**Kick-off: linear motor for our feed-axis range**

Builders of small machine tools and gantries buy our bases, tables and servo drives from the catalogue, and they want a motor that bolts straight in. We need an iron-core linear servo motor with one moving coil that runs between two upright magnet tracks. We expect to sell 500 a year, each with one pair of tracks.

**Performance**
- 670 N continuous, 2,600 N peak, 3.1 m/s top speed.
- Accelerate a 280 kg table load at 7.5 m/s² or more.
- At least 450 mm of stroke on one pair of tracks. Further tracks must follow end to end without a break in the magnetic pitch.
- Cogging below 20 N, for smooth slow feeds.

**What it fits**
- Drive: three-phase, 200 V, 7.3 A continuous, 39.4 A peak.
- Base: a step 111.8 mm wide and 3 mm high locates the tracks from between. Each 945 mm bay takes 14 M8 screws a side from above, at 67.5 mm pitch, in rows 130.9 mm apart. The base bears 3,950 N of sideways pull on each track.
- Table: its underside is 83 mm above the track seat, with 14 M8 screws in two rows 124 mm apart, at 60 mm pitch. The machine's guides carry the coil and keep it within 0.3 mm of centre.
- Power comes through a four-pin MIL-DTL-5015 shell 22 receptacle. The 5 V pole-position signal leaves by a nine-pin male D-sub plug.

**Surroundings**
Air up to 40 °C, with oil mist and fine chips. There is no fan or liquid cooling; the table takes the heat. Windings must stay within class B, 130 °C.

**Mass and cost**
The coil and one pair of tracks should weigh no more than 36 kg, so that two people can fit them. Aim for a factory cost of 1,500 euros for the set.

**Design reasoning**

**1. The drive leaves a narrow window for the winding**

670 N at 7.3 A needs 92 N/A with warm magnets. Force per amp is three times the phase voltage per m/s, so each phase must give at least 31 V per m/s. At 3.1 m/s the line voltage must stay under 200 V, which allows at most 200 / (1.73 × 3.1) = 37 V. I aim for 33 V, or 99 N/A cold.

With about 20 kg of coil, the table needs 300 × 7.5 = 2,250 N, so the 2,600 N peak covers it.

**2. The base's screw pitch sets the poles**

For tracks to butt without a break, each 945 mm bay must hold an even number of poles. I also want the poles to divide the 67.5 mm screw pitch, so that every screw stands alike behind the magnets.
- Three poles a pitch give 22.5 mm, 42 poles a track. Nine teeth over eight poles make a block 180 mm long, and two blocks make 360 mm.
- Two poles a pitch give 33.75 mm. Two blocks would then be 540 mm long, which leaves less than 405 mm of stroke.

I take 22.5 mm and 18 teeth at 20 mm pitch. Three teeth over two poles would be simpler, but they cog every 7.5 mm. Nine over eight cog every 2.5 mm, in smaller steps.

Each yoke is 944.8 mm long, 0.2 mm short of its bay, so length errors don't add up.

**3. One tooth serves both tracks**

Two back-to-back cores would each need a spine to return their flux. Instead, north faces south across the coil, and the flux passes straight through teeth that span 93.8 mm. Each tooth carries a winding on either side of a 35 mm spine, 36 in all.

The gap is 1.4 mm to each magnet cover, or 1.1 mm with the guides 0.3 mm off centre. The two side pulls cancel at centre. I estimate 3,000 N a side there and 3,300 N at 0.3 mm off, still to be tested.

Short unwound teeth, 4 mm wide, stand at the core's ends. I estimate that they cut end cogging from 50 N to 10 N.

**4. Filling the slots**

A gap field of 0.95 T at its crest puts about 0.54 mWb in a tooth. At 1 m/s that is 140 rad/s × 0.54 mWb / √2 × 0.96 = 0.05 V a turn. Twelve windings of 55 turns in series, 660 turns, give 33 V.

The 1.25 mm wire is 1.35 mm over its enamel. Three layers on a 10.7 mm tube are 18.8 mm wide, within 19.4 mm flanges at 20 mm pitch. A 0.25 mm film separates the phases where they meet.

A phase has 660 × 0.119 m of wire, 1.1 ohm cold. Hot, the loss is about 3 × 7.3² × 1.1 × 1.33 = 234 W.

The windings reach almost to the tooth tips, because leakage across open slots saturates the teeth at peak current.

**5. A steel plate, at a price in mass**

Resin that cures at 80 °C locks the plate to the core. An aluminium plate would shrink 11 × 10⁻⁶ × 60 × 394 = 0.26 mm more than the steel core and bow the coil. It would save about 5 kg, but that is under 2% of the 300 kg to be accelerated. I choose mild steel.

The plate is 394.2 × 149.8 × 16 mm. Its underside clears the yokes by 4 mm. A rib 20 mm wide and 9 mm deep holds the core clear of the winding heads and draws its heat. At 234 W the rib costs about 234 × 0.009 / (50 × 0.0076) = 6 K. The table touches only two lands, 50 mm off the centre line, and the way across the plate to them costs up to 117 × 0.04 / (50 × 0.0059) = 16 K more.

Eighteen M5 bolts hold the core from below. At 5 Nm each clamps about 5 kN, and with friction of 0.1 they hold 18 × 5,000 × 0.1 = 9,000 N against 2,600 N.

**6. Skewed poles from plain magnets**

Each track carries 42 rectangular magnets, 40 × 20 × 8 mm, tilted 5.6°. Over the 40 mm core they lean 3.9 mm, more than one cogging step. Parallelogram magnets would do the same at a higher price. Milled seats 0.65 mm deep set the tilt and pitch. Resin fills the spaces, and a 0.2 mm stainless cover keeps chips off.

One yoke serves both sides: turned round, it brings north opposite south and crosses the skews.

At the base's limit of 3,950 N, acting 38 mm up, a yoke tips about its inner lower edge, 8.55 mm from the screws. At least five screws lie beside the core, so each takes 3,950 × 38 / 8.55 / 5 = 3.5 kN. An M8 at 25 Nm clamps about 15 kN.

With solid yokes the set would weigh 40 kg, 4 kg too much. So each yoke has 13 pockets in its back, between the screws and open to the seat. They are 50 mm wide, 42 mm high and 10.5 mm deep, and take out 2.2 kg.
- Flux: 7.95 mm of steel stays behind the magnets' seats. Half of each magnet's flux turns along it, which at 1.1 T in the magnet makes 1.1 × 10 / 7.95 = 1.4 T. Mild steel carries that, and the full thickness above the pockets is a reserve.
- Side pull: the webs at the screws are 17.5 mm wide, with a section modulus of 1,030 mm³ each. Five of them alone would bear 3,950 × 38 / 5 / 1,030 = 29 MPa, against a yield point of 235, and lean about 0.01 mm.

**7. Getting the wires out, and closing the hole**

A milled aluminium block at the coil's end carries the receptacle. Its size 8 contacts bear 46 A against 39.4 A. The wires have service loops, so the receptacle can be drawn out for soldering. An O-ring seals its flange, and a bead of sealant seals the block's back. Both lie in grooves, so bare metal still touches and carries the earth.

Three Hall latches, 7.5 mm or 60 electrical degrees apart, sit in a case on the block's side. A tongue on the case stops it from being fitted the wrong way round.

**Making, at 500 a year**

- Yokes and plate: milled from bright flat bar, stress-relieved so that the pockets don't bow the yokes, ground where they seat, nickel plated.
- Laminations: 40,000 a year justify a compound die. The lacquered sheets are baked into a stack, then painted.
- Bobbins: 18,000 a year, moulded in glass-filled PBT. One shape fits every tooth.
- Magnet covers: laser cut and folded. Phase films: cut on a steel-rule die.
- End block: milled, black anodised, contact faces masked. Sensor case: moulded.
- Wiring board and Hall board: etched glass epoxy.
- Bought: magnets, wire, sensor lead, resins, sealant, receptacle, D-sub plug, O-ring, sleeves, earth terminal, dowels, screws and labels.

**Assembly and service**

1. Bond the magnets into each yoke, pour and cure the resin, and glue on the cover.
2. Press two dowels into the plate's rib, set the core on them and bolt it.
3. Slide the wound bobbins on from both sides, then the phase films.
4. Lead the wiring board down the dowels onto the 72 wire ends, solder and test.
5. Cast the coil in resin.
6. Fit the earth terminal. Seal and screw on the block with the wires through it.
7. Solder and sleeve the wires, coil the loops, and screw down the receptacle.
8. Pot the Hall board in its case and screw this to the block.
9. Bolt the tracks to the base and the coil to the table, and slide this in on its guides from one end. Tie the sensor lead up to the table. Open magnets crush fingers and disturb pacemakers: labels must warn of this on each track. The model has two, still blank and both on one track.

Receptacle and sensor can be replaced. The windings can't.

**Check against the brief**

- **670 N continuous:** 99 × 7.3 = 723 N cold, which leaves 7% for warm magnets. To be tested.
- **2,600 N peak:** expected at 39.4 A with the teeth saturating. To be tested; it is the least certain figure here. A field calculation must support it before the lamination die is ordered.
- **3.1 m/s:** back EMF is 33 × 3.1 × 1.73 = 177 V of 200 V. To be tested under load; full force isn't available at this speed. What remains must be worked out with the coil's inductance and put to the buyer.
- **7.5 m/s²:** 2,600 / 299.5 = 8.7 m/s², if the peak force is confirmed.
- **450 mm stroke:** met, 515 mm with sensor and core within the magnets. The motor has no stops, so the machine needs buffers for 299.5 × 3.1² / 2 = 1,440 J; the buyer has yet to confirm them.
- **Tracks end to end:** met, by 42 whole poles in 945 mm.
- **Cogging under 20 N:** to be tested.
- **3,950 N side pull:** estimated at 3,300 N. To be tested.
- **Base, table, receptacle and plug interfaces:** met. Yokes 111.8 mm apart, 14 M8 holes each at 67.5 mm, rows 130.9 mm apart; plate top at 83 mm, 14 M8 threads at 60 mm, rows 124 mm apart; four-pin shell 22 and nine-pin male D-sub. The coil runs 2 mm above the base's step. Table screws must not pass through the 16 mm plate by 4 mm, or they strike the yokes.
- **130 °C:** estimated at 105 °C, to be tested. No sensor guards the winding, so the drive's overload curve must.
- **Oil mist and chips:** windings and magnets are enclosed, the terminal room is sealed. To be tested. The D-sub plug isn't sealed and needs a covered place. Steel chips can still cling to the magnet covers and jam the gap, so the machine must shield the tracks; this is open with the buyer.
- **36 kg:** met. Coil 19.5 kg (plate 7.5, core 7.0, copper 2.6, resin 1.6, rest 0.8) and tracks 16.0 kg make 35.5 kg. The pockets in the yokes make up for the steel plate; three M10 threads in the plate take lifting eyes.
- **1,500 euros:** not costed, so not shown; quotes must settle it before release. Plain block magnets, one yoke for both sides and one bobbin for all teeth serve it. The pockets in the yokes add milling time.

design.py (build123d, millimetres) builds the pieces and their assembly, and ends with product, the parts list, where each made piece names the folder of its shop programs. Its other words: bodies: what moves as one, the first standing still; joins: how the copies of a body hold; joints: a tree, each at 0 in the pose drawn; cables: drawn only; order: each copy with the way it comes from, and how far; show: about six seconds of the product at work; stands: false if it is held, hung or bolted down; mounted: what a wall, door or bench holds; hosted: borne by the machine named in part_of; part_of: the larger machine; in_place: wound, tied or threaded where it sits; yearly: how many are made in a year; spec: the ratings, loads, sizes and flows of such a product; drives: what moves each axis; tools: tool points with their payload. Part 1 of 2:

FILE: design.py
"""T-type iron-core linear servo motor: one moving coil between two magnet tracks. 200 V, 670 N rated, 2600 N peak."""

import math

from build123d import *


# Metric threads: pitch and tap drill
PITCH = {3: 0.5, 4: 0.7, 5: 0.8, 8: 1.25, 10: 1.5}
TAP_DRILL = {3: 2.5, 4: 3.3, 5: 4.2, 8: 6.8, 10: 8.5}
CLEARANCE = {3: 3.4, 4: 4.5, 5: 5.5, 8: 9}
DRILL_POINT = 140
TAP_LEAD, DRILL_AHEAD = 3, 3  # pitches: a blind hole is tapped so far past its full thread, and drilled so far past the tap
MOUTH = 0.4  # countersink of each tapped or reamed hole
LEAD_IN = 0.3
DRAFT = 1

# Tracks
POLE_PITCH = 22.5
POLES = 42
TRACK_L = POLES * POLE_PITCH
YOKE_L = TRACK_L - 0.2  # tracks butt end to end without losing the pitch
YOKE_T = 19.1
YOKE_H = 63
YOKE_CHAMFER = 1
YOKE_SPACING = 111.8  # the locating step of the machine's base
SKEW = 5.6  # of the ends; the magnets follow it against cogging
POCKETS = 14
POCKET_PITCH = 3 * POLE_PITCH
POCKET_W = 14  # takes the head of an ISO 4762 M8 screw
POCKET_DEPTH = 15
TRACK_SCREW = 8
POCKET_XS = [(k - (POCKETS - 1) / 2) * POCKET_PITCH for k in range(POCKETS)]
SPACER_XS = [(POCKET_XS[k] + POCKET_XS[k + 1]) / 2 for k in (0, 1, -3, -2)]  # threads for the shipping spacers
SPACER_HOLE = (8, 10)  # thread, and the depth to which it is full
HOLLOW_W, HOLLOW_H, HOLLOW_R, HOLLOW_DEPTH = 50, 42, 6, 10.5  # pockets in the back, up from the seat between the screws; they take 2.2 kg out of each yoke and end 2 below the spacers' holes
AXIS_Z = 38  # middle of magnets and core above the seat
MAGNET_W, MAGNET_H, MAGNET_T, MAGNET_CHAMFER = 20, 40, 8, 0.3
MAGNET_XS = [(k - (POLES - 1) / 2) * POLE_PITCH for k in range(POLES)]
COVER_L = TRACK_L - 0.6
COVER_H = 46
COVER_T = 0.2
COVER_R = 0.4
COVER_LIFT = 0.3  # the folded edges end short of the yoke
COVER_DEPTH = 7.6
COVER_BOND = 0.05  # glue line under the cover
MAGNET_FACE = COVER_DEPTH - COVER_T - COVER_BOND
SEAT_W, SEAT_H, SEAT_R = 20.2, 43.4, 2.2  # a shallow seat holds each magnet to 0.1 in pitch; its round corners set the height
SEAT_DEPTH = MAGNET_T - MAGNET_FACE
LABEL_L, LABEL_H, LABEL_T = 38, 11, 0.1
LABEL_Z = 55

# Mounting plate: steel like the core, so that both shrink alike after the resin's cure. Along the coil, x counts from the middle of the core
CORE_X = 78
TOP_Z = 83
PLATE_L, PLATE_W, PLATE_T = 394.2, 149.8, 16
PLATE_CHAMFER = 1
RELIEF_W, RELIEF_DEPTH, RELIEF_CHAMFER = 100, 1, 0.8
TABLE_SCREW = 8
TABLE_HOLES, TABLE_PITCH, TABLE_ROWS = 7, 60, 124
FRONT_X = -200  # the connector end
BACK_X = FRONT_X + PLATE_L
LIFTING_XS = (-140, 0, 160)
LIFTING_SCREW = 10  # tapped right through the rib, for the 17 long shank of a DIN 580 M10 eye bolt
RIB_W = 20  # carries the core clear of the winding heads and draws its heat
RIB_SETBACK = 3  # resin covers the rib's far end

# Core: two blocks of nine teeth over eight poles. Its sheets are baked into one stack, which is dipped in epoxy paint before it goes on the plate
TEETH = 18
TOOTH_PITCH = POLE_PITCH * 8 / 9
TOOTH_XS = [(k - (TEETH - 1) / 2) * TOOTH_PITCH for k in range(TEETH)]
TOOTH_W = 8.5
SPINE_W = 35  # short teeth, wound out to their tips, keep the slots' leakage from saturating them at peak current
END_TOOTH_W, END_TOOTH_SPAN = 4, 80  # short unwound teeth cut the end cogging from 50 N to 10
CORE_L = TEETH * TOOTH_PITCH + TOOTH_PITCH - TOOTH_W + 2 * END_TOOTH_W
AIR_GAP = 1.4  # to each cover
BODY_W = YOKE_SPACING - 2 * (COVER_DEPTH + AIR_GAP)
LAMINATIONS, LAMINATION_T, LAMINATION_R = 80, 0.5, 0.5
STACK_H = LAMINATIONS * LAMINATION_T
STACK_Z = AXIS_Z - STACK_H / 2
RIB_Z = STACK_Z + STACK_H
CORE_BOLT, CORE_BOLT_L = 5, 50  # at 5 Nm the stack's friction holds over three times the peak force
CORE_BOLT_HOLE = (CORE_BOLT, 11.5)
DOWEL_D, DOWEL_L = 6, 60  # ISO 2338 m6; they locate the stack, and lead the wiring board onto the wire ends
DOWEL_XS = (-183, 183)
DOWEL_Z = 6  # their ends stand 1.7 beyond the wire ends
DOWEL_SEAT = DOWEL_Z + DOWEL_L - RIB_Z  # reamed H7 and closed 0.016 by the nickel; the dowel is pressed down to the seat's floor
DOWEL_DRILL, DOWEL_DRILL_DEPTH = 5.8, 9.5
DOWEL_SLIP = 6.1  # in the laminations
DOWEL_SLOT = 0.5  # the second hole is this much longer, for the error in the dowels' spacing

# Bobbins and windings: 55 turns in ordered layers that cross on the heads
BOBBIN_L = 28.5  # 19 turns to a layer
BOBBIN_PLAY, STACK_PLAY = 0.3, 0.6  # at the waist of the bore, across the tooth and over the stack, which is built to half a sheet
BOBBIN_DRAFT = 0.6
TUBE_W, TUBE_H, TUBE_R = 10.7, 43.4, 1.2
FLANGE_W, FLANGE_H, FLANGE_R, FLANGE_T = 19.4, 55, 6, 1
FLANGE_ROOT = FLANGE_T + FLANGE_W / 2 * math.tan(math.radians(BOBBIN_DRAFT))
WIRE_D, WIRE_OVERALL, LAYERS = 1.25, 1.35, 3  # bare and over grade 2 enamel
WINDING_BUILD = LAYERS * WIRE_OVERALL  # layer on layer, which leaves 0.3 a side within the flanges for the wire's bow; nested layers leave 0.66
GUIDE_W, GUIDE_L, GUIDE_GROOVE, GUIDE_ROOF = 3.4, 1.6, 1.4, 0.9  # each end of the wire leaves by a window in the spine's flange and is bent down into a groove
LEAD_WINDOW_H, LEAD_BEND = 1.8, 1.4
GROOVE_Y = -GUIDE_GROOVE / 2
LEAD_XS = (0, (FLANGE_W - GUIDE_W) / 2)  # start and finish of the wire; the finish is taped back along the winding's corner
RETURN_R = TUBE_R + WINDING_BUILD + WIRE_OVERALL / 2  # from the centre of that corner
LEAD_ZS = (-TUBE_H / 2 - GUIDE_GROOVE / 2, TUBE_R - TUBE_H / 2 - math.sqrt(RETURN_R ** 2 - (LEAD_XS[1] + TUBE_R - TUBE_W / 2) ** 2))  # where they pass the flange
RETURN_END = BOBBIN_L - FLANGE_ROOT - WIRE_OVERALL  # where the finish leaves the last turn
LEAD_TIP, LEAD_POINT = 1.2, 0.5  # under the board; the ends are stripped, pointed and tinned
SEPARATOR_L, SEPARATOR_H, SEPARATOR_T, SEPARATOR_R = BOBBIN_L, 56, 0.25, 2  # film in each slot where two phases meet
SEPARATOR_XS = [x + TOOTH_PITCH / 2 for x in TOOTH_XS[2:-1:3]]

# Wiring board and resin body
WIRING_FROM, WIRING_TO, WIRING_W, WIRING_T, WIRING_R = -197, 190, 70, 1.6, 2  # the resin runs past its edges into the windings
WIRING_Z = AXIS_Z - FLANGE_H / 2 - WIRING_T
LEAD_HOLE = 1.6  # catches a pointed end that stands 0.67 off; bobbin, guide, dowels and drill add up to 0.55, and the 4 long end bends into line
PILOT_HOLE = 6.2  # on the dowels
FLOW_HOLE = 5  # lets the resin through
FLOW_XS = TOOTH_XS[8:]
PHASE_X = -193.5
PHASE_HOLE = 2.4
PHASE_WIRE_D, PHASE_BEND = 2.6, 8  # 2.5 mm2, ETFE
BODY_Z = 5
BODY_R = 1
SPIGOT_L, SPIGOT_H, SPIGOT_PLAY, SPIGOT_CHAMFER = 3, 12, 0.2, 0.6  # locates the end block
SPIGOT_HOLLOW = 36  # clears the wires' loops

# End block; its own x counts from the plate's end
BLOCK_L = 35
BLOCK_NEAR, BLOCK_FAR = -36, 30
BLOCK_BOTTOM, BLOCK_TOP = 11, 81
BLOCK_R, BLOCK_CHAMFER = 1, 0.5
BLOCK_WALL = 5
ROOM_NEAR, ROOM_FAR, ROOM_BOTTOM, ROOM_TOP, ROOM_R = -22, 25, 20, 68, 6.5
BLOCK_SCREW, BLOCK_SCREW_L = 4, 30
BLOCK_SCREW_YS, BLOCK_SCREW_Z = (-15, 0, 15), 75
BLOCK_BORE, BLOCK_BORE_DEPTH = 8, 15
BLOCK_SCREW_HOLE = (BLOCK_SCREW, 11)  # in the plate
EARTH_Y, EARTH_Z = 5, 62.5
EARTH_SCREW, EARTH_SCREW_L = 4, 10
EARTH_HOLE = (EARTH_SCREW, 8)
GROOVE_W, GROOVE_DEPTH = 2.2, 1.2  # for the sealant and for the O-ring, so that the metal faces still touch
SEAL_LAND = 1.4  # between the terminal room and its sealant
RECESS_DEPTH, RECESS_PLAY = 5, 0.2
KEY_POCKET_W, KEY_POCKET_H, KEY_POCKET_R, KEY_POCKET_DEPTH = 7, 14, 3.2, 5.5  # under the recess's floor
NAMEPLATE_L, NAMEPLATE_H, NAMEPLATE_Z = 26, 40, 42

# Receptacle, MIL-DTL-5015 shell 22, insert 22-22
SOCKET_Z = 41
SOCKET_FLANGE, SOCKET_FLANGE_T, SOCKET_HOLES = 41.3, 3.2, 31.8
SOCKET_BARREL, SOCKET_BARREL_L, SOCKET_BORE, SOCKET_BORE_DEPTH = 34.9, 19, 30.2, 17
SOCKET_REAR, SOCKET_REAR_L = 32, 12
SOCKET_CUTOUT, SOCKET_SCREW_HOLE = 32.4, 3.2
SOCKET_SCREW, SOCKET_SCREW_L = 3, 8
CONTACT_PITCH, CONTACT_D, CONTACT_L = 10, 3.6, 15
CUP_D, CUP_L, CUP_BORE, CUP_DEPTH = 5.6, 7, 4, 5
CUPS = {"U": (-1, 1), "V": (-1, -1), "W": (1, -1), "earth": (1, 1)}  # contacts A to D, by their sides in y and z
ORING_BORE, ORING_CORD = 35, 1.5  # under the flange, squeezed by a fifth
SLEEVE_L, SLEEVE_WALL, SLEEVE_NECK, SLEEVE_LINING = 10, 0.6, 1.5, 0.05  # as shrunk over cup and wire

# Service loops: drawn out, the cups stand 17 clear of the block to be soldered and sleeved; half a turn of the receptacle coils the wires behind it
LOOP_R, EARTH_LOOP_R = 10, 13  # the earth wire is the longest
LOOP_X = SOCKET_REAR_L + SLEEVE_L + PHASE_BEND - BLOCK_L

# Polarity sensor
SENSOR_X, SENSOR_Z = -21.25, 46  # from the plate's end; puts the latches on the zeros of the back EMF
CASE_W, CASE_H, CASE_T, CASE_R, CASE_WALL = 24, 44, 7, 3, 1.5
CASE_BLEND = 0.4  # inside corners
EAR_PITCH, EAR_R, EAR_FILLET = 50, 4, 1.5
SENSOR_SCREW, SENSOR_SCREW_L = 3, 12  # 0.12 Nm, so that the plastic ears don't creep
SENSOR_SCREW_HOLE = (SENSOR_SCREW, 5.5)
KEY_Y, KEY_W, KEY_L = -10, 6, 5  # a tongue on one side of the rim: turned round, the case stays out of its recess and its screws don't reach
HOOD_X, HOOD_Y, HOOD_W, HOOD_H, HOOD_T, HOOD_R = 7, 5.5, 8.6, 18, 8.7, 2  # leads the cable out upward
LEAD_D, LEAD_OFF, LEAD_ARCH = 4.4, 11.8, 13.5  # the lead, its axis off the case's rim, its arch
LEAD_BORE = 4.5
SHEATH_END = 8
HALL_W, HALL_H, HALL_T, HALL_R = 20.4, 37, 1, 1.5
HALL_Z = 2.2  # the board's back off the case's rim
HALL_PITCH = POLE_PITCH / 3
HALL_Y = AXIS_Z - SENSOR_Z
HALL_PADS = [(HOOD_X - 1.2, 3.4), (HOOD_X + 1.2, 3.4), (HOOD_X - 1.2, 1), (HOOD_X + 1.2, 1), (HOOD_X, -1.2)]  # +5 V, U, V, W, 0 V
HALL_PAD_HOLE = 0.8
CORE_D = 1  # one core of the lead
PEGS = [(-5, 15), (5, -15)]
POST_D, PEG_D, PEG_L, PEG_HOLE = 3.2, 1.8, 1.8, 2
PARTS_W, PARTS_FROM, PARTS_TO, PARTS_H = 19.6, -12.8, 12.8, 1.9  # the resin is drawn round the parts as one room

# Sensor plug, D-sub DE-9, lying between the tracks; its crimped ends inside the hood are left out
PLUG_X, PLUG_TURN_X, PLUG_TURN_R = -150, -290, 21.4  # from the plate's end
PLUG_L, PLUG_W, PLUG_T, PLUG_NECK = 36, 31, 15, 14
PLUG_TAPER = (8, 22)
DE9_FLANGE, DE9_FLANGE_T, DE9_SHELL, DE9_SHELL_R, DE9_SHELL_T, DE9_SHELL_L = (30.8, 12.5), 0.8, (18.6, 9.2), 2.6, 0.4, 6
DE9_PITCH, DE9_ROWS, DE9_PIN, DE9_SCREWS, DE9_SCREW = 2.77, 2.84, 1, 25, 2.8

# Bought small parts
LUG_HOLE, LUG_B, LUG_T, LUG_L, LUG_TUBE, LUG_INNER, LUG_BARREL = 4.3, 8, 1.6, 18, 4.2, 2.6, 7
WASHER_OD, WASHER_T, WASHER_B = 7.6, 0.9, 1.5
PAN_HEADS = {3: (5.6, 2.4), 4: (8, 3.1)}  # ISO 7045
CAP_HEADS = {4: (7, 3), 5: (8.5, 4)}  # ISO 4762: head and key

TAN_SKEW = math.tan(math.radians(SKEW))
ON_BASE = (Align.CENTER, Align.CENTER, Align.MIN)
UNDER_TOP = (Align.CENTER, Align.CENTER, Align.MAX)
BACK, ACROSS, UP = Vector(1, 0, 0), Vector(0, 1, 0), Vector(0, 0, 1)


def slanted_outline(length, low, high):
    """Side view of a track piece, with heights counted from the magnets' middle."""
    return [(side * length / 2 - z * TAN_SKEW, z) for side, z in ((-1, low), (1, low), (1, high), (-1, high))]


def tapped(size, full):
    """A blind thread that is full to the depth given: its size, the depth of the tap's tip, and the drilled depth."""
    return size, full + TAP_LEAD * PITCH[size], full + (TAP_LEAD + DRILL_AHEAD) * PITCH[size]


def blind_hole(size, depth, drilled, drill=None):
    """The room of a countersunk blind thread or reamed seat, from z = 0 down."""
    r, core = size / 2, (drill or TAP_DRILL[size]) / 2
    point = core / math.tan(math.radians(DRILL_POINT / 2))
    with BuildPart(mode=Mode.PRIVATE) as hole:
        with BuildSketch(Plane.XZ) as profile:
            Polygon((0, 0), (0, -drilled - point), (core, -drilled), (core, -depth), (r, -depth), (r, -MOUTH), (r + MOUTH, 0), align=None)
        revolve(profile.sketch, Axis.Z)
    return hole.part


def make_yoke():
    """Origin: on the magnet face, at the magnets' middle. The steel lies toward -y."""
    top, seat = YOKE_H - AXIS_Z, -AXIS_Z
    spacer_hole = blind_hole(*tapped(*SPACER_HOLE))
    with BuildPart() as yoke:
        with BuildSketch(Plane.XZ):
            Polygon(*slanted_outline(YOKE_L, seat, top), align=None)
        extrude(amount=YOKE_T)
        chamfer(yoke.edges().filter_by(Axis.X), YOKE_CHAMFER)
        with BuildSketch(Plane.XY.offset(top)):  # pockets for the screw heads, open to the outside
            with Locations(*[(x, -YOKE_T) for x in POCKET_XS]):
                SlotCenterToCenter(YOKE_T, POCKET_W, rotation=90)
        extrude(amount=-POCKET_DEPTH, mode=Mode.SUBTRACT)
        with Locations(*[(x, -YOKE_T / 2, top) for x in POCKET_XS]):
            Hole(CLEARANCE[TRACK_SCREW] / 2)
        with Locations(*[(x, -YOKE_T / 2, top) for x in SPACER_XS]):
            add(spacer_hole, mode=Mode.SUBTRACT)
        with BuildSketch(Plane.XZ.offset(YOKE_T)):  # pockets that lighten the back, open to the seat
            with Locations((0, seat)):
                with GridLocations(POCKET_PITCH, 0, POCKETS - 1, 1):
                    RectangleRounded(HOLLOW_W, 2 * HOLLOW_H, HOLLOW_R)
        extrude(amount=-HOLLOW_DEPTH, mode=Mode.SUBTRACT)
        with BuildSketch(Plane.XZ):  # the magnets' seats
            with GridLocations(POLE_PITCH, 0, POLES, 1):
                RectangleRounded(SEAT_W, SEAT_H, SEAT_R, rotation=SKEW)
        extrude(amount=SEAT_DEPTH, mode=Mode.SUBTRACT)
    return yoke.part


def make_magnet():
    with BuildPart() as magnet:
        Box(MAGNET_W, MAGNET_T, MAGNET_H, align=(Align.CENTER, Align.MIN, Align.CENTER))
        chamfer(magnet.edges(), MAGNET_CHAMFER)
    return magnet.part


def magnet_places():
    return [Location((x, -SEAT_DEPTH, 0), (0, -SKEW, 0)) for x in MAGNET_XS]


def channel(depth, height, radius, start):
    """Section of the magnet row from `start` off the yoke, rounded at its face."""
    with BuildSketch(Plane.YZ, mode=Mode.PRIVATE) as section:
        with Locations((start, 0)):
            Rectangle(depth - start, height, align=(Align.MIN, Align.CENTER))
        fillet(section.vertices().group_by(Axis.X)[-1], radius)
    return section.sketch


def make_magnet_cover():
    """Glued over the cured track resin, which locates it by its folded edges."""
    outside = channel(COVER_DEPTH, COVER_H, COVER_R + COVER_T, COVER_LIFT)
    inside = channel(COVER_DEPTH - COVER_T, COVER_H - 2 * COVER_T, COVER_R, 0)
    with BuildPart() as cover:
        extrude(outside, amount=TRACK_L, both=True)
        extrude(inside, amount=TRACK_L, both=True, mode=Mode.SUBTRACT)
        with BuildSketch(Plane.XZ):
            Polygon(*slanted_outline(COVER_L, -COVER_H, COVER_H), align=None)
        extrude(amount=-COVER_H, mode=Mode.INTERSECT)
    return cover.part


def make_track_resin():
    """Poured level with the magnets' faces, into an open frame that is clamped on the yoke as it lies on its back."""
    section = channel(MAGNET_FACE, COVER_H - 2 * (COVER_T + COVER_BOND), COVER_R, 0)
    with BuildPart() as resin:
        extrude(section, amount=TRACK_L, both=True)
        with BuildSketch(Plane.XZ):
            Polygon(*slanted_outline(COVER_L, -COVER_H, COVER_H), align=None)
        extrude(amount=-COVER_H, mode=Mode.INTERSECT)
        with Locations(*magnet_places()):  # the resin also fills the magnets' chamfers and the rest of their seats
            Box(MAGNET_W, MAGNET_T, MAGNET_H, align=(Align.CENTER, Align.MIN, Align.CENTER), mode=Mode.SUBTRACT)
    return resin.part


def make_label(length=LABEL_L, height=LABEL_H):
    with BuildPart() as label:
        with BuildSketch(Plane.XZ):
            RectangleRounded(length, height, 1)
        extrude(amount=LABEL_T)
    return label.part


def make_mounting_plate():
    """Origin: on the top face, at the middle of the hole pattern."""
    rib = RIB_Z - TOP_Z
    bolt, screw, earth = (blind_hole(*tapped(*h)) for h in (CORE_BOLT_HOLE, BLOCK_SCREW_HOLE, EARTH_HOLE))
    seat = blind_hole(DOWEL_D, DOWEL_SEAT, DOWEL_DRILL_DEPTH, DOWEL_DRILL)
    with BuildPart() as plate:
        with Locations((FRONT_X, 0, 0)):
            Box(PLATE_L, PLATE_W, PLATE_T, align=(Align.MIN, Align.CENTER, Align.MAX))
            chamfer(plate.edges().filter_by(Axis.X).group_by(Axis.Z)[-1], PLATE_CHAMFER)
            Box(PLATE_L - RIB_SETBACK, RIB_W, -rib, align=(Align.MIN, Align.CENTER, Align.MAX))
            Box(PLATE_L, RELIEF_W, RELIEF_DEPTH, align=(Align.MIN, Align.CENTER, Align.MAX), mode=Mode.SUBTRACT)
        chamfer(plate.edges().filter_by(Axis.X).group_by(Axis.Z)[-1].sort_by(Axis.Y)[1:3], RELIEF_CHAMFER)
        with GridLocations(TABLE_PITCH, TABLE_ROWS, TABLE_HOLES, 2):
            CounterSinkHole(TABLE_SCREW / 2, TABLE_SCREW / 2 + MOUTH, counter_sink_angle=90)
        with Locations(*[(x, 0, -RELIEF_DEPTH) for x in LIFTING_XS]):
            CounterSinkHole(LIFTING_SCREW / 2, LIFTING_SCREW / 2 + MOUTH, counter_sink_angle=90)
        with Locations(*[Location((x, 0, rib), (180, 0, 0)) for x in TOOTH_XS]):
            add(bolt, mode=Mode.SUBTRACT)
        with Locations(*[Location((x, 0, rib), (180, 0, 0)) for x in DOWEL_XS]):
            add(seat, mode=Mode.SUBTRACT)
        with Locations(*[Location((FRONT_X, y, BLOCK_SCREW_Z - TOP_Z), (0, -90, 0)) for y in BLOCK_SCREW_YS]):
            add(screw, mode=Mode.SUBTRACT)
        with Locations(Location((FRONT_X, EARTH_Y, EARTH_Z - TOP_Z), (0, -90, 0))):
            add(earth, mode=Mode.SUBTRACT)
    return plate.part


def core_outline():
    with BuildSketch(mode=Mode.PRIVATE) as outline:
        Rectangle(CORE_L, SPINE_W)
        with GridLocations(TOOTH_PITCH, 0, TEETH, 1):
            Rectangle(TOOTH_W, BODY_W)
        with GridLocations(CORE_L - END_TOOTH_W, 0, 2, 1):
            Rectangle(END_TOOTH_W, END_TOOTH_SPAN)
        fillet(outline.vertices(), LAMINATION_R)
    return outline.sketch


def make_lamination():
    outline = core_outline()
    with BuildPart() as lamination:
        extrude(outline, amount=LAMINATION_T)
        with GridLocations(TOOTH_PITCH, 0, TEETH, 1):  # on the teeth's middles, where the loop between two bolts links least flux
            Hole(CLEARANCE[CORE_BOLT] / 2)
        with BuildSketch():
            with Locations((DOWEL_XS[0], 0)):
                Circle(DOWEL_SLIP / 2)
            with Locations((DOWEL_XS[1], 0)):
                SlotCenterToCenter(DOWEL_SLOT, DOWEL_SLIP)
        extrude(amount=LAMINATION_T, mode=Mode.SUBTRACT)
    return lamination.part


def tube_outline():
    """The bobbin's winding face; its ends fall away from the parting line."""
    fall = TUBE_W / 2 * math.tan(math.radians(DRAFT))
    with BuildSketch(mode=Mode.PRIVATE) as outline:
        w, h = TUBE_W / 2, TUBE_H / 2
        Polygon((0, -h), (w, fall - h), (w, h - fall), (0, h), (-w, h - fall), (-w, fall - h), align=None)
        fillet([v for v in outline.vertices() if abs(v.X) > 1], TUBE_R)
    return outline.sketch


def bobbin_bore():
    """The room for the tooth, narrowest at its waist, and flared over the tooth's root."""
    flare = BOBBIN_L * math.tan(math.radians(BOBBIN_DRAFT))
    root = 2 * LAMINATION_R
    with BuildPart(mode=Mode.PRIVATE) as bore:
        for y, more in ((0, root), (LAMINATION_R, flare), (BOBBIN_L / 2, 0), (BOBBIN_L, flare)):
            with BuildSketch(Plane.XZ.offset(-y)):
                Rectangle(TOOTH_W + BOBBIN_PLAY + more, STACK_H + STACK_PLAY + more)
        loft(ruled=True)
    return bore.part


def flange_outline():
    """Rounded, but for the corner that carries the finish's guide."""
    with BuildSketch(mode=Mode.PRIVATE) as outline:
        Rectangle(FLANGE_W, FLANGE_H)
        fillet([v for v in outline.vertices() if v.X < 0 or v.Y > 0], FLANGE_R)
    return outline.sketch


def lead_guides():
    """The two blocks on the back of the spine's flange, before their grooves are cut."""
    with BuildPart(mode=Mode.PRIVATE) as guides:
        for x, z in zip(LEAD_XS, LEAD_ZS):
            with Locations((x, 0, -FLANGE_H / 2)):
                Box(GUIDE_W, GUIDE_L, FLANGE_H / 2 + z + WIRE_OVERALL / 2 + GUIDE_ROOF, align=(Align.CENTER, Align.MAX, Align.MIN))
    return guides.part


def lead_windows():
    """The start's window lies on the tube, under the layers; the finish's lies outside the last layer's corner."""
    with BuildPart(mode=Mode.PRIVATE) as windows:
        with Locations(*[(x, 0, z + WIRE_OVERALL / 2) for x, z in zip(LEAD_XS, LEAD_ZS)]):
            Box(GUIDE_GROOVE, FLANGE_ROOT, LEAD_WINDOW_H, align=(Align.CENTER, Align.MIN, Align.MAX))
    return windows.part


def make_bobbin():
    """Along y, from the spine at y = 0."""
    tube, flange, bore, guides, windows, w = Plane.XZ * tube_outline(), Plane.XZ * flange_outline(), bobbin_bore(), lead_guides(), lead_windows(), FLANGE_W / 2
    with BuildPart() as bobbin:
        with BuildSketch():  # both flanges, thickest on the parting line
            Polygon((-w, 0), (w, 0), (w, FLANGE_T), (0, FLANGE_ROOT), (-w, FLANGE_T), align=None)
            Polygon((w, BOBBIN_L), (-w, BOBBIN_L), (-w, BOBBIN_L - FLANGE_T), (0, BOBBIN_L - FLANGE_ROOT), (w, BOBBIN_L - FLANGE_T), align=None)
        extrude(amount=FLANGE_H, both=True)
        extrude(flange, amount=BOBBIN_L, dir=(0, 1, 0), mode=Mode.INTERSECT)
        extrude(tube, amount=BOBBIN_L, dir=(0, 1, 0))
        add(guides)
        with Locations(*[(x, 0, z + WIRE_OVERALL / 2) for x, z in zip(LEAD_XS, LEAD_ZS)]):  # the grooves
            Box(GUIDE_GROOVE, GUIDE_L, FLANGE_H / 4, align=(Align.CENTER, Align.MAX, Align.MAX), mode=Mode.SUBTRACT)
        add([windows, bore], mode=Mode.SUBTRACT)
    return bobbin.part


def wire_way(start, heading, *moves):
    """Points and headings along a wire, at the middle and the end of each move: a straight length, or a bend (toward, degrees, radius)."""
    way = [(Vector(start), heading)]
    for move in moves:
        at, along = way[-1]
        for share in (0.5, 1):
            if isinstance(move, tuple):
                toward, angle, radius = move
                side, turn = (toward - along * along.dot(toward)).normalized(), math.radians(angle * share)
                way.append((at + (along * math.sin(turn) + side * (1 - math.cos(turn))) * radius, along * math.cos(turn) + side * math.sin(turn)))
            else:
                way.append((at + along * move * share, along))
    return way


def swept_wire(way, d):
    with BuildPart(mode=Mode.PRIVATE) as wire:
        with BuildLine() as path:
            for (a, before), (b, _), (c, after) in zip(way[0::2], way[1::2], way[2::2]):
                if before == after:
                    Line(a, c)
                else:
                    ThreePointArc(a, b, c)
        with BuildSketch(Plane(way[0][0], z_dir=way[0][1])) as section:
            Circle(d / 2)
        sweep(section.sketch, path.line)
    return wire.part


def winding_bulk():
    with BuildPart(mode=Mode.PRIVATE) as bulk:
        with BuildSketch(Plane.XZ.offset(-FLANGE_ROOT)):
            RectangleRounded(TUBE_W + 2 * WINDING_BUILD, TUBE_H + 2 * WINDING_BUILD, TUBE_R + WINDING_BUILD)
        extrude(amount=2 * FLANGE_ROOT - BOBBIN_L)
    return bulk.part


def make_winding():
    """Both ends of the wire go out through the spine's flange and down through the wiring board."""
    bulk, tube, tip = winding_bulk(), Plane.XZ * tube_outline(), WIRING_Z - LEAD_TIP - AXIS_Z
    start, finish = [FLANGE_ROOT], [RETURN_END - GROOVE_Y - 2 * LEAD_BEND, (UP, 90, LEAD_BEND), WIRE_OVERALL]
    leads = [swept_wire(wire_way((x, GROOVE_Y, tip), UP, z - tip - LEAD_BEND, (ACROSS, 90, LEAD_BEND), *rest), WIRE_D) for x, z, rest in zip(LEAD_XS, LEAD_ZS, (start, finish))]
    with BuildPart() as winding:
        add(bulk)
        extrude(tube, amount=BOBBIN_L, dir=(0, 1, 0), mode=Mode.SUBTRACT)
        add(leads)
        chamfer(winding.edges().group_by(Axis.Z)[0], LEAD_POINT)
    return winding.part


def bobbin_places():
    """The near row, then the far row."""
    return [Location((x, side * SPINE_W / 2, AXIS_Z), (0, 0, 90 - 90 * side)) for side in (-1, 1) for x in TOOTH_XS]


def make_phase_separator():
    with BuildPart() as separator:
        with BuildSketch():
            RectangleRounded(SEPARATOR_H, SEPARATOR_L, SEPARATOR_R)
        extrude(amount=SEPARATOR_T)
    return separator.part


def separator_places():
    """Against the spine and the plate; the near row, then the far row."""
    z = TOP_Z - PLATE_T - SEPARATOR_H / 2
    return [Location((x - SEPARATOR_T / 2, side * (SPINE_W + SEPARATOR_L) / 2, z), (0, 90, 0)) for side in (-1, 1) for x in SEPARATOR_XS]


def service_loop(wire, last_radius=LOOP_R):
    """From the floor of a solder cup, out of its sleeve and round half a turn; in the end block's frame."""
    y, z = CUPS[wire]
    first = Vector(0, z - y, -y - z) / 2
    floor = (SOCKET_REAR_L + CUP_L - CUP_DEPTH - BLOCK_L, y * CONTACT_PITCH / 2, SOCKET_Z + z * CONTACT_PITCH / 2)
    return wire_way(floor, BACK, SLEEVE_L - CUP_L + CUP_DEPTH, (first, 90, PHASE_BEND), (first.cross(BACK), 90, LOOP_R), (-first, 90, last_radius))


def side_step(by):
    """The angle of two opposite bends that bring an upright wire so much further back."""
    return math.degrees(math.acos(1 - by / (2 * PHASE_BEND)))


def potted_way(phase):
    """From the end of its service loop into the resin, and down to the wiring board; in the end block's frame."""
    (at, heading), dive = service_loop(phase)[-1], PHASE_X - FRONT_X - LOOP_X
    if heading == -UP:
        inward = downward = side_step(dive)
    else:
        inward, downward = 45 + math.degrees(math.asin((dive / PHASE_BEND - 1) / math.sqrt(2))), 90
    way = wire_way(at, heading, (BACK, inward, PHASE_BEND), (-UP, downward, PHASE_BEND))
    return way[:-1] + wire_way(*way[-1], way[-1][0].Z - WIRING_Z - WIRING_T)


def phase_pads():
    return {phase: (PHASE_X, potted_way(phase)[-1][0].Y) for phase in "UVW"}


def lead_pads(side, x):
    """Start and finish of the winding on the tooth at x, in the near (-1) or the far (1) row."""
    return [(x + side * along, side * (SPINE_W / 2 + GROOVE_Y)) for along in LEAD_XS]


def make_wiring_board():
    with BuildPart() as board:
        with BuildSketch():
            with Locations(((WIRING_FROM + WIRING_TO) / 2, 0)):
                RectangleRounded(WIRING_TO - WIRING_FROM, WIRING_W, WIRING_R)
            with Locations(*[pad for x in TOOTH_XS for side in (-1, 1) for pad in lead_pads(side, x)]):
                Circle(LEAD_HOLE / 2, mode=Mode.SUBTRACT)
            with Locations(*phase_pads().values()):
                Circle(PHASE_HOLE / 2, mode=Mode.SUBTRACT)
            with Locations(*[(x, 0) for x in DOWEL_XS]):
                Circle(PILOT_HOLE / 2, mode=Mode.SUBTRACT)
            with Locations(*[(x, 0) for x in FLOW_XS]):
                Circle(FLOW_HOLE / 2, mode=Mode.SUBTRACT)
        extrude(amount=WIRING_T)
    return board.part


def room_outline(grown=0):
    """The end block's terminal room, seen along the coil."""
    with BuildSketch(mode=Mode.PRIVATE) as outline:
        with Locations(((ROOM_NEAR + ROOM_FAR) / 2, (ROOM_BOTTOM + ROOM_TOP) / 2)):
            RectangleRounded(ROOM_FAR - ROOM_NEAR + 2 * grown, ROOM_TOP - ROOM_BOTTOM + 2 * grown, ROOM_R + grown)
    return outline.sketch


def make_resin_body():
    """Cast under vacuum and cured at 80 C, in a mould that closes on the plate and the painted tooth tips. Origin: on the track seat under the middle of the core."""
    core, bulk, guides, separator, room = core_outline(), winding_bulk(), lead_guides(), make_phase_separator(), room_outline(-SPIGOT_PLAY)
    wires = [Pos(FRONT_X, 0, 0) * swept_wire(potted_way(phase), PHASE_WIRE_D + 0.2) for phase in "UVW"]
    flanges = [Plane.XZ.offset(-y) * flange_outline() for y in (0, BOBBIN_L - FLANGE_ROOT)]
    with BuildPart(mode=Mode.PRIVATE) as wound_bobbin:
        add(bulk)
        for flange in flanges:
            extrude(flange, amount=FLANGE_ROOT, dir=(0, 1, 0))
        add(guides)
        with Locations((LEAD_XS[1], 0, LEAD_ZS[1] - GUIDE_GROOVE / 2)):  # the finish on its way back
            Box(GUIDE_GROOVE, BOBBIN_L, WINDING_BUILD, align=(Align.CENTER, Align.MIN, Align.MIN))
        with Locations(*[(x, GROOVE_Y, -FLANGE_H / 2) for x in LEAD_XS]):
            Cylinder(WIRE_D / 2, WIRING_T + LEAD_TIP, align=UNDER_TOP)
    with BuildPart() as body:
        with Locations((FRONT_X, 0, BODY_Z)):
            Box(PLATE_L, BODY_W, TOP_Z - PLATE_T - BODY_Z, align=(Align.MIN, Align.CENTER, Align.MIN))
        fillet(body.edges().filter_by(Axis.X).group_by(Axis.Z)[0], BODY_R)
        with BuildSketch(Plane.YZ.offset(FRONT_X)) as spigot:
            add(room)
            with Locations((0, ROOM_BOTTOM + SPIGOT_H)):
                Rectangle(BODY_W, TOP_Z, align=(Align.CENTER, Align.MIN), mode=Mode.SUBTRACT)
            with Locations((0, SOCKET_Z)):
                Circle(SPIGOT_HOLLOW / 2, mode=Mode.SUBTRACT)
            fillet(spigot.vertices().group_by(Axis.Y)[-1], BODY_R)
        extrude(amount=-SPIGOT_L)
        chamfer(body.faces().sort_by(Axis.X)[0].edges(), SPIGOT_CHAMFER)
        with Locations((FRONT_X, 0, RIB_Z)):  # the plate's rib
            Box(PLATE_L - RIB_SETBACK, RIB_W, TOP_Z - RIB_Z, align=(Align.MIN, Align.CENTER, Align.MIN), mode=Mode.SUBTRACT)
        with Locations(*[(x, 0, STACK_Z) for x in TOOTH_XS]):  # the bolts' heads
            Cylinder(CAP_HEADS[CORE_BOLT][0] / 2, CORE_BOLT, align=UNDER_TOP, mode=Mode.SUBTRACT)
        with Locations(*[(x, 0, DOWEL_Z) for x in DOWEL_XS]):
            Cylinder(DOWEL_D / 2, STACK_Z - DOWEL_Z, align=ON_BASE, mode=Mode.SUBTRACT)
        with BuildSketch(Plane.XY.offset(WIRING_Z)):  # the wiring board
            with Locations(((WIRING_FROM + WIRING_TO) / 2, 0)):
                RectangleRounded(WIRING_TO - WIRING_FROM, WIRING_W, WIRING_R)
            with Locations(*[(x, 0) for x in FLOW_XS]):
                Circle(FLOW_HOLE / 2, mode=Mode.SUBTRACT)
        extrude(amount=WIRING_T, mode=Mode.SUBTRACT)
        add(wires, mode=Mode.SUBTRACT)
        extrude(Pos(0, 0, STACK_Z) * core, amount=STACK_H, mode=Mode.SUBTRACT)
        with Locations(*separator_places()):
            add(separator, mode=Mode.SUBTRACT)
        with Locations(*bobbin_places()):  # the resin also fills the bobbins' play and the gaps between the turns
            add(wound_bobbin.part, mode=Mode.SUBTRACT)
    return body.part


def case_outline(play=0):
    """The sensor case with its two ears."""
    with BuildSketch(mode=Mode.PRIVATE) as outline:
        RectangleRounded(CASE_W + 2 * play, CASE_H + 2 * play, CASE_R + play)
        SlotCenterToCenter(EAR_PITCH, 2 * (EAR_R + play), rotation=90)
        fillet([v for v in outline.vertices() if abs(abs(v.X) - EAR_R - play) + abs(abs(v.Y) - CASE_H / 2 - play) < 0.01], EAR_FILLET - play)
    return outline.sketch


def make_block_seal():
    """A bead that fills the groove round the terminal room, and bonds the block to the plate and the resin body."""
    outer, inner = room_outline(SEAL_LAND + GROOVE_W), room_outline(SEAL_LAND)
    with BuildPart() as seal:
        with BuildSketch(Plane.YZ):
            add(outer)
            add(inner, mode=Mode.SUBTRACT)
        extrude(amount=-GROOVE_DEPTH)
    return seal.part


def make_end_block():
    """Origin: on the track seat under the plate's connector end."""
    front = Plane.YZ.offset(-BLOCK_L)
    side = Plane((SENSOR_X, BLOCK_NEAR, SENSOR_Z), x_dir=(1, 0, 0), z_dir=(0, -1, 0))
    recess, sensor_hole = side * case_outline(RECESS_PLAY), blind_hole(*tapped(*SENSOR_SCREW_HOLE))
    room, groove = Plane.YZ * room_outline(), make_block_seal()
    with BuildPart() as block:
        with BuildSketch(Plane.YZ):
            with Locations((BLOCK_NEAR, BLOCK_BOTTOM)):
                RectangleRounded(BLOCK_FAR - BLOCK_NEAR, BLOCK_TOP - BLOCK_BOTTOM, BLOCK_R, align=Align.MIN)
        extrude(amount=-BLOCK_L)
        chamfer(block.faces().sort_by(Axis.X)[0].edges(), BLOCK_CHAMFER)
        extrude(room, amount=BLOCK_WALL - BLOCK_L, mode=Mode.SUBTRACT)
        chamfer(block.faces().sort_by(Axis.X)[-1].inner_wires()[0].edges(), BLOCK_CHAMFER)
        add(groove, mode=Mode.SUBTRACT)
        with BuildSketch(front):  # MIL-DTL-5015 shell 22 panel cut-out
            with Locations((0, SOCKET_Z)):
                Circle(SOCKET_CUTOUT / 2)
                with GridLocations(SOCKET_HOLES, SOCKET_HOLES, 2, 2):
                    Circle(SOCKET_SCREW / 2)
        extrude(amount=BLOCK_WALL, mode=Mode.SUBTRACT)
        chamfer(block.faces().sort_by(Axis.X)[0].inner_wires().sort_by(SortBy.LENGTH)[-1].edges(), LEAD_IN)
        with BuildSketch(front):  # groove for the O-ring
            with Locations((0, SOCKET_Z)):
                Circle(ORING_BORE / 2 + GROOVE_W)
                Circle(ORING_BORE / 2, mode=Mode.SUBTRACT)
        extrude(amount=GROOVE_DEPTH, mode=Mode.SUBTRACT)
        with Locations(*[Location((-BLOCK_L, y, BLOCK_SCREW_Z), (0, -90, 0)) for y in BLOCK_SCREW_YS]):
            CounterBoreHole(CLEARANCE[BLOCK_SCREW] / 2, BLOCK_BORE / 2, BLOCK_BORE_DEPTH)
        extrude(recess, amount=-RECESS_DEPTH, mode=Mode.SUBTRACT)
        chamfer(block.faces().sort_by(Axis.Y)[0].inner_wires()[0].edges(), LEAD_IN)
        with BuildSketch(side.offset(-RECESS_DEPTH)):  # pocket for the sensor's key
            with Locations((CASE_W / 2 + RECESS_PLAY, KEY_Y)):
                RectangleRounded(KEY_POCKET_W, KEY_POCKET_H, KEY_POCKET_R, align=(Align.MAX, Align.CENTER))
        extrude(amount=-KEY_POCKET_DEPTH, mode=Mode.SUBTRACT)
        with Locations(side.offset(-RECESS_DEPTH)):
            with GridLocations(0, EAR_PITCH, 1, 2):
                add(sensor_hole, mode=Mode.SUBTRACT)
    return block.part


def case_room():
    """The inside of the sensor case and of its hood, less the two posts for the board."""
    floor, parts = CASE_T - CASE_WALL, HALL_Z + HALL_T
    with BuildPart(mode=Mode.PRIVATE) as room:
        with BuildSketch():
            RectangleRounded(CASE_W - 2 * CASE_WALL, CASE_H - 2 * CASE_WALL, CASE_R - CASE_WALL)
        extrude(amount=floor, taper=DRAFT)
        fillet(room.faces().sort_by(Axis.Z)[-1].edges(), CASE_BLEND)
        with BuildSketch(Plane.XY.offset(floor)):
            with Locations((HOOD_X, HOOD_Y)):
                RectangleRounded(HOOD_W - 2 * CASE_WALL, HOOD_H - 2 * CASE_WALL, HOOD_R - CASE_WALL)
        extrude(amount=HOOD_T, taper=DRAFT)
        with Locations(*[(x, y, parts) for x, y in PEGS]):
            Cylinder(POST_D / 2, floor - parts, align=ON_BASE, mode=Mode.SUBTRACT)
            Cone(PEG_D / 2 - LEAD_IN / 2, PEG_D / 2, PEG_L, align=UNDER_TOP, mode=Mode.SUBTRACT)
    return room.part


def moulded_case():
    """The sensor case as it leaves the mould."""
    lean = CASE_T * math.tan(math.radians(DRAFT))
    rim, face, room = case_outline(), Pos(0, 0, CASE_T) * case_outline(-lean), case_room()
    with BuildPart(mode=Mode.PRIVATE) as case:
        loft([rim, face], ruled=True)
        with BuildSketch(Plane.XY.offset(CASE_T)):
            with Locations((HOOD_X, HOOD_Y)):
                RectangleRounded(HOOD_W, HOOD_H, HOOD_R)
        extrude(amount=HOOD_T, taper=DRAFT)
        fillet(case.faces().sort_by(Axis.Z)[-1].edges(), CASE_WALL)
        fillet(case.faces().filter_by(Axis.Z).sort_by(Axis.Z)[1].inner_wires()[0].edges(), CASE_BLEND)
        add(room, mode=Mode.SUBTRACT)
        with BuildSketch():  # the key
            with Locations(((CASE_W - CASE_WALL) / 2, KEY_Y)):
                Rectangle(CASE_WALL, KEY_W)
        extrude(amount=KEY_L, dir=(0, 0, -1), taper=DRAFT)
        chamfer(case.faces().sort_by(Axis.Z)[0].edges(), LEAD_IN)
        with GridLocations(0, EAR_PITCH, 1, 2):
            Cone(CLEARANCE[SENSOR_SCREW] / 2 + lean, CLEARANCE[SENSOR_SCREW] / 2, CASE_T, align=ON_BASE, mode=Mode.SUBTRACT)
    return case.part


def make_sensor_case():
    """Origin: the middle of its rim; z points toward the magnets and y up."""
    moulding = moulded_case()
    with BuildPart() as case:
        add(moulding)
        with Locations(Location((HOOD_X, SHEATH_END, LEAD_OFF), (-90, 0, 0))):
            Cylinder(LEAD_BORE / 2, HOOD_H, align=ON_BASE, mode=Mode.SUBTRACT)
    return case.part


def make_hall_board():
    with BuildPart() as board:
        with BuildSketch():
            RectangleRounded(HALL_W, HALL_H, HALL_R)
            with Locations(*PEGS):
                Circle(PEG_HOLE / 2, mode=Mode.SUBTRACT)
            with Locations(*HALL_PADS):
                Circle(HALL_PAD_HOLE / 2, mode=Mode.SUBTRACT)
        extrude(amount=HALL_T)
    return board.part


def make_sensor_resin():
    room, parts = case_room(), HALL_Z + HALL_T
    with BuildPart() as resin:
        add(room)
        with BuildSketch(Plane.XY.offset(HALL_Z)):
            RectangleRounded(HALL_W, HALL_H, HALL_R)
        extrude(amount=HALL_T, mode=Mode.SUBTRACT)
        with Locations((0, (PARTS_FROM + PARTS_TO) / 2, parts)):
            Box(PARTS_W, PARTS_TO - PARTS_FROM, PARTS_H, align=ON_BASE, mode=Mode.SUBTRACT)
        with Locations((HOOD_X, SHEATH_END, parts)):  # the five cores fan out here
            Box(LEAD_BORE, SHEATH_END - HALL_PADS[-1][1] + CORE_D, LEAD_OFF + LEAD_D / 2 - parts, align=(Align.CENTER, Align.MAX, Align.MIN), mode=Mode.SUBTRACT)
        with Locations(Location((HOOD_X, SHEATH_END - CORE_D, LEAD_OFF), (-90, 0, 0))):
            Cylinder(LEAD_D / 2, HOOD_H, align=ON_BASE, mode=Mode.SUBTRACT)
    return resin.part


def make_receptacle_shell():
    """Shell and insert; the flange bears on z = 0 and the plug comes from +z."""
    mouth = SOCKET_FLANGE_T + SOCKET_BARREL_L
    with BuildPart() as shell:
        with BuildSketch():
            RectangleRounded(SOCKET_FLANGE, SOCKET_FLANGE, (SOCKET_FLANGE - SOCKET_HOLES) / 2)
            with GridLocations(SOCKET_HOLES, SOCKET_HOLES, 2, 2):
                Circle(SOCKET_SCREW_HOLE / 2, mode=Mode.SUBTRACT)
        extrude(amount=SOCKET_FLANGE_T)
        with BuildSketch(Plane.XZ):  # 1 3/8-18 UNEF coupling thread, drawn plain, with its run-out groove
            r, rear = SOCKET_BARREL / 2, SOCKET_REAR / 2
            Polygon((0, -SOCKET_REAR_L), (rear - 0.6, -SOCKET_REAR_L), (rear, 0.6 - SOCKET_REAR_L), (rear, SOCKET_FLANGE_T), (r - 1, SOCKET_FLANGE_T), (r - 1, SOCKET_FLANGE_T + 2),
                    (r, SOCKET_FLANGE_T + 3), (r, mouth - 1.2), (r - 1.2, mouth), (0, mouth), align=None)
        revolve(axis=Axis.Z)
        with BuildSketch(Plane.XY.offset(mouth)):
            Circle(SOCKET_BORE / 2)
            with Locations((SOCKET_BORE / 2, 0)):  # the key
                Rectangle(3.2, 2.4, mode=Mode.SUBTRACT)
        extrude(amount=-SOCKET_BORE_DEPTH, mode=Mode.SUBTRACT)
        with GridLocations(CONTACT_PITCH, CONTACT_PITCH, 2, 2):
            Hole(CONTACT_D / 2)
    return shell.part


def make_receptacle_contact():
    tip = SOCKET_FLANGE_T + SOCKET_BARREL_L - SOCKET_BORE_DEPTH + CONTACT_L
    with BuildPart() as contact:
        with Locations((0, 0, -SOCKET_REAR_L)):
            Cylinder(CONTACT_D / 2, SOCKET_REAR_L + tip, align=ON_BASE)
            fillet(contact.edges().sort_by(Axis.Z)[-1], CONTACT_D / 2 - 0.2)
            Cylinder(CUP_D / 2, CUP_L, align=UNDER_TOP)
        with Locations((0, 0, -SOCKET_REAR_L - CUP_L)):
            Cylinder(CUP_BORE / 2, CUP_DEPTH, align=ON_BASE, mode=Mode.SUBTRACT)
    return contact.part


def make_cup_sleeve():
    """Origin: on the receptacle's insert, with the cup toward -z."""
    cup, wire, neck = CUP_D / 2 + SLEEVE_LINING, PHASE_WIRE_D / 2 + SLEEVE_LINING, CUP_L + SLEEVE_NECK
    inside = [(cup, 0), (cup, -CUP_L), (wire, -neck), (wire, -SLEEVE_L)]
    with BuildPart() as sleeve:
        with BuildSketch(Plane.XZ):
            Polygon(*inside, *[(r + SLEEVE_WALL, z) for r, z in inside[::-1]], align=None)
        revolve(axis=Axis.Z)
    return sleeve.part


def make_o_ring():
    with BuildPart() as ring:
        Torus((ORING_BORE + ORING_CORD) / 2, ORING_CORD / 2)
    return ring.part


def make_plug_hood():
    """The lead enters at the origin; the plug points along +x."""
    with BuildPart() as hood:
        with BuildSketch() as outline:
            w, neck, (a, b) = PLUG_W / 2, PLUG_NECK / 2, PLUG_TAPER
            Polygon((0, -neck), (a, -neck), (b, -w), (PLUG_L, -w), (PLUG_L, w), (b, w), (a, neck), (0, neck), align=None)
            fillet(outline.vertices(), 1.5)
        extrude(amount=PLUG_T / 2, both=True)
        chamfer(hood.faces().filter_by(Axis.Z).edges(), 1)
        with BuildSketch(Plane.YZ):
            Circle(LEAD_BORE / 2)
        extrude(amount=PLUG_NECK, mode=Mode.SUBTRACT)
    return hood.part


def make_plug_shell():
    """D-sub DE-9 male: flange, shell, nine pins and two #4-40 locking screws."""
    with BuildPart() as shell:
        with BuildSketch(Plane.YZ):
            RectangleRounded(*DE9_FLANGE, 1)
        extrude(amount=DE9_FLANGE_T)
        with BuildSketch(Plane.YZ.offset(DE9_FLANGE_T)) as mouth:
            Trapezoid(*DE9_SHELL, 80)
            fillet(mouth.vertices(), DE9_SHELL_R)
            offset(amount=-DE9_SHELL_T, mode=Mode.SUBTRACT)
            for pins, z in ((5, -DE9_ROWS / 2), (4, DE9_ROWS / 2)):
                with Locations((0, z)):
                    with GridLocations(DE9_PITCH, 0, pins, 1):
                        Circle(DE9_PIN / 2)
            with GridLocations(DE9_SCREWS, 0, 2, 1):
                Circle(DE9_SCREW / 2)
        extrude(amount=DE9_SHELL_L)
    return shell.part


def make_earth_lug():
    end = LUG_L - LUG_B / 2
    with BuildPart() as lug:
        with BuildSketch():
            Circle(LUG_B / 2)
            with Locations((LUG_B / 4, 0)):
                Rectangle(LUG_B / 2 + 0.2, LUG_B)
            Circle(LUG_HOLE / 2, mode=Mode.SUBTRACT)
        extrude(amount=LUG_T)
        with BuildSketch(Plane.YZ.offset(LUG_B / 2)):  # the flat palm opens into the tube
            with Locations((0, LUG_T / 2)):
                RectangleRounded(LUG_B, LUG_T, 0.2 * LUG_T)
        with BuildSketch(Plane.YZ.offset(end - LUG_BARREL)):
            with Locations((0, LUG_TUBE / 2)):
                RectangleRounded(LUG_TUBE, LUG_TUBE, LUG_TUBE / 2 - 0.02)
        loft()
        with BuildSketch(Plane.YZ.offset(end - LUG_BARREL)):
            with Locations((0, LUG_TUBE / 2)):
                Circle(LUG_TUBE / 2)
        extrude(amount=LUG_BARREL)
        with BuildSketch(Plane.YZ.offset(end)):
            with Locations((0, LUG_TUBE / 2)):
                Circle(LUG_INNER / 2)
        extrude(amount=-LUG_BARREL, mode=Mode.SUBTRACT)
    return lug.part


def make_spring_washer():
    with BuildPart() as washer:
        Cylinder(WASHER_OD / 2, WASHER_T, align=ON_BASE)
        Hole(WASHER_OD / 2 - WASHER_B)
        with Locations(Location((WASHER_OD / 2, 0, WASHER_T / 2), (30, 0, 0))):  # the slanting split
            Box(WASHER_OD / 2, 0.3, 4 * WASHER_T, mode=Mode.SUBTRACT)
    return washer.part


def make_dowel():
    with BuildPart() as dowel:
        Cylinder(DOWEL_D / 2, DOWEL_L, align=ON_BASE)
        chamfer(dowel.edges().filter_by(GeomType.CIRCLE), DOWEL_D / 10)
    return dowel.part

def make_cap_screw(size, length):
    head, key = CAP_HEADS[size]
    with BuildPart() as screw:
        Cylinder(head / 2, size, align=ON_BASE)
        Cylinder(size / 2, length, align=UNDER_TOP)
        circles = screw.edges().filter_by(GeomType.CIRCLE).sort_by(Axis.Z)
        chamfer([circles[0], circles[-1]], size / 10)
        with BuildSketch(Plane.XY.offset(size)):
            RegularPolygon(key / 2, 6, major_radius=False)
        extrude(amount=-0.55 * size, mode=Mode.SUBTRACT)
    return screw.part


def make_pan_screw(size, length):
    head, height = PAN_HEADS[size]
    with BuildPart() as screw:
        Cylinder(head / 2, height, align=ON_BASE)
        fillet(screw.edges().sort_by(Axis.Z)[-1], 0.55 * height)
        Cylinder(size / 2, length, align=UNDER_TOP)
        chamfer(screw.edges().sort_by(Axis.Z)[0], 0.12 * size)
        with BuildSketch(Plane.XY.offset(height)):  # cross recess
            Rectangle(size, size / 4)
            Rectangle(size / 4, size)
        extrude(amount=-0.55 * height, mode=Mode.SUBTRACT)
    return screw.part


NEAR_TRACK = Pos(0, -YOKE_SPACING / 2, AXIS_Z)
FAR_TRACK = Rot(0, 0, 180) * NEAR_TRACK  # the same track turned round: north faces south, and the skews cross
TRACKS = (NEAR_TRACK, FAR_TRACK)
COIL = Pos(CORE_X, 0, 0)
BLOCK = COIL * Pos(FRONT_X, 0, 0)
FORWARD = Rot(0, -90, 0)  # turns +z out of the connector end
SOCKET = BLOCK * Pos(-BLOCK_L, 0, SOCKET_Z) * FORWARD
EARTH = BLOCK * Pos(0, EARTH_Y, EARTH_Z) * FORWARD * Rot(0, 0, -90)
SENSOR = BLOCK * Pos(SENSOR_X, BLOCK_NEAR + RECESS_DEPTH, SENSOR_Z) * Rot(90, 0, 0)
LEAD_Y = BLOCK_NEAR + RECESS_DEPTH - LEAD_OFF
PLUG = BLOCK * Pos(PLUG_X, LEAD_Y + 2 * PLUG_TURN_R, PLUG_T / 2)

if __name__ == "__main__":
    yoke, magnet, cover, track_resin, label = make_yoke(), make_magnet(), make_magnet_cover(), make_track_resin(), make_label()
    lamination, bobbin, winding, dowel, core_bolt = make_lamination(), make_bobbin(), make_winding(), make_dowel(), make_cap_screw(CORE_BOLT, CORE_BOLT_L)
    separator, contact, sleeve, block_screw = make_phase_separator(), make_receptacle_contact(), make_cup_sleeve(), make_cap_screw(BLOCK_SCREW, BLOCK_SCREW_L)
    socket_screw, sensor_screw = make_pan_screw(SOCKET_SCREW, SOCKET_SCREW_L), make_pan_screw(SENSOR_SCREW, SENSOR_SCREW_L)
    assembly = Compound(children=[
        *[track * yoke for track in TRACKS],  # Yoke
        *[track * place * magnet for track in TRACKS for place in magnet_places()[0::2]],  # North magnet
        *[track * place * magnet for track in TRACKS for place in magnet_places()[1::2]],  # South magnet
        *[track * cover for track in TRACKS],  # Magnet cover
        *[track * track_resin for track in TRACKS],  # Track resin
        *[NEAR_TRACK * Pos(x, -YOKE_T, LABEL_Z - AXIS_Z) * label for x in SPACER_XS[:2]],  # Label
        COIL * Pos(0, 0, TOP_Z) * make_mounting_plate(),  # Mounting plate-1
        *[COIL * Pos(x, 0, DOWEL_Z) * dowel for x in DOWEL_XS],  # Dowel
        *[COIL * Pos(0, 0, RIB_Z - (k + 1) * LAMINATION_T) * lamination for k in range(LAMINATIONS)],  # Lamination
        *[COIL * Pos(x, 0, STACK_Z) * Rot(180, 0, 0) * core_bolt for x in TOOTH_XS],  # Core bolt
        *[COIL * place * bobbin for place in bobbin_places()],  # Bobbin
        *[COIL * place * winding for place in bobbin_places()],  # Winding
        *[COIL * place * separator for place in separator_places()],  # Phase separator
        COIL * Pos(0, 0, WIRING_Z) * make_wiring_board(),  # Wiring board-1
        COIL * make_resin_body(),  # Resin body-1
        EARTH * make_earth_lug(),  # Earth lug-1
        EARTH * Pos(0, 0, LUG_T) * make_spring_washer(),  # Spring washer-1
        EARTH * Pos(0, 0, LUG_T + WASHER_T) * make_pan_screw(EARTH_SCREW, EARTH_SCREW_L),  # Earth screw-1
        BLOCK * make_end_block(),  # End block-1
        BLOCK * make_block_seal(),  # Block seal-1
        BLOCK * Pos(-BLOCK_L / 2, BLOCK_FAR + LABEL_T, NAMEPLATE_Z) * make_label(NAMEPLATE_L, NAMEPLATE_H),  # Nameplate-1
        *[BLOCK * Pos(BLOCK_BORE_DEPTH - BLOCK_L, y, BLOCK_SCREW_Z) * FORWARD * block_screw for y in BLOCK_SCREW_YS],  # Block screw
        SOCKET * make_receptacle_shell(),  # Receptacle-1
        *[SOCKET * place * contact for place in GridLocations(CONTACT_PITCH, CONTACT_PITCH, 2, 2)],  # Receptacle contact
        *[SOCKET * place * Pos(0, 0, -SOCKET_REAR_L) * sleeve for place in GridLocations(CONTACT_PITCH, CONTACT_PITCH, 2, 2)],  # Cup sleeve
        SOCKET * Pos(0, 0, -GROOVE_DEPTH / 2) * make_o_ring(),  # O-ring-1
        *[SOCKET * place * Pos(0, 0, SOCKET_FLANGE_T) * socket_screw for place in GridLocations(SOCKET_HOLES, SOCKET_HOLES, 2, 2)],  # Receptacle screw
        SENSOR * make_sensor_case(),  # Sensor case-1
        SENSOR * Pos(0, 0, HALL_Z) * make_hall_board(),  # Hall board-1
        SENSOR * make_sensor_resin(),  # Sensor resin-1
        *[SENSOR * place * Pos(0, 0, CASE_T) * sensor_screw for place in GridLocations(0, EAR_PITCH, 1, 2)],  # Sensor screw
        PLUG * make_plug_hood(),  # Sensor plug hood-1
        PLUG * Pos(PLUG_L, 0, 0) * make_plug_shell(),  # Sensor plug shell-1
    ])


def copies(name, count, first=1):
    return [f"{name}-{k}" for k in range(first, first + count)]


def cable(d, finish, place, way):
    """A cable on the coil, through points and headings given in the frame `place`."""
    turn = Location((0, 0, 0), place.orientation)
    return {"d": d, "finish": finish, "through": [["coil", list((place * Pos(at)).position), list((turn * Pos(heading)).position)] for at, heading in way]}


def phase_way(phase):
    return service_loop(phase)[:-1] + potted_way(phase)


def earth_way():
    """From its service loop up the room's near side and over into the lug's barrel."""
    loop, angle = service_loop("earth", EARTH_LOOP_R), side_step(-LOOP_X - LUG_TUBE / 2)
    step = wire_way(*loop[-1], (BACK, angle, PHASE_BEND), (UP, angle, PHASE_BEND))
    at, floor = step[-1][0], EARTH_Y + LUG_B / 2 - LUG_L + LUG_BARREL
    return loop[:-1] + step[:-1] + wire_way(at, UP, EARTH_Z - PHASE_BEND - at.Z, (ACROSS, 90, PHASE_BEND), floor - at.Y - PHASE_BEND)


def sensor_lead_way():
    """Up out of the hood, over in an arch and down between the tracks."""
    x, z, r, low, plug_y = SENSOR_X + HOOD_X, SENSOR_Z + HOOD_Y + HOOD_H / 2, LEAD_ARCH, PLUG_T / 2, LEAD_Y + 2 * PLUG_TURN_R
    return [((x, LEAD_Y, SENSOR_Z + SHEATH_END), (0, 0, 1)), ((x, LEAD_Y, z), (0, 0, 1)), ((x - r, LEAD_Y, z + r), (-1, 0, 0)), ((x - 2 * r, LEAD_Y, z), (0, 0, -1)),
            ((x - 2 * r, LEAD_Y, low + PLUG_TURN_R), (0, 0, -1)), ((x - 2 * r - PLUG_TURN_R, LEAD_Y, low), (-1, 0, 0)), ((PLUG_X, LEAD_Y, LEAD_D), (-1, 0, 0)),
            ((PLUG_TURN_X + PLUG_TURN_R, LEAD_Y, LEAD_D), (-1, 0, 0)), ((PLUG_TURN_X, LEAD_Y + PLUG_TURN_R, LEAD_D), (0, 1, 0)), ((PLUG_TURN_X + PLUG_TURN_R, plug_y, LEAD_D), (1, 0, 0)),
            ((PLUG_X - PLUG_NECK, plug_y, low), (1, 0, 0)), ((PLUG_X + PLUG_NECK / 2, plug_y, low), (1, 0, 0))]
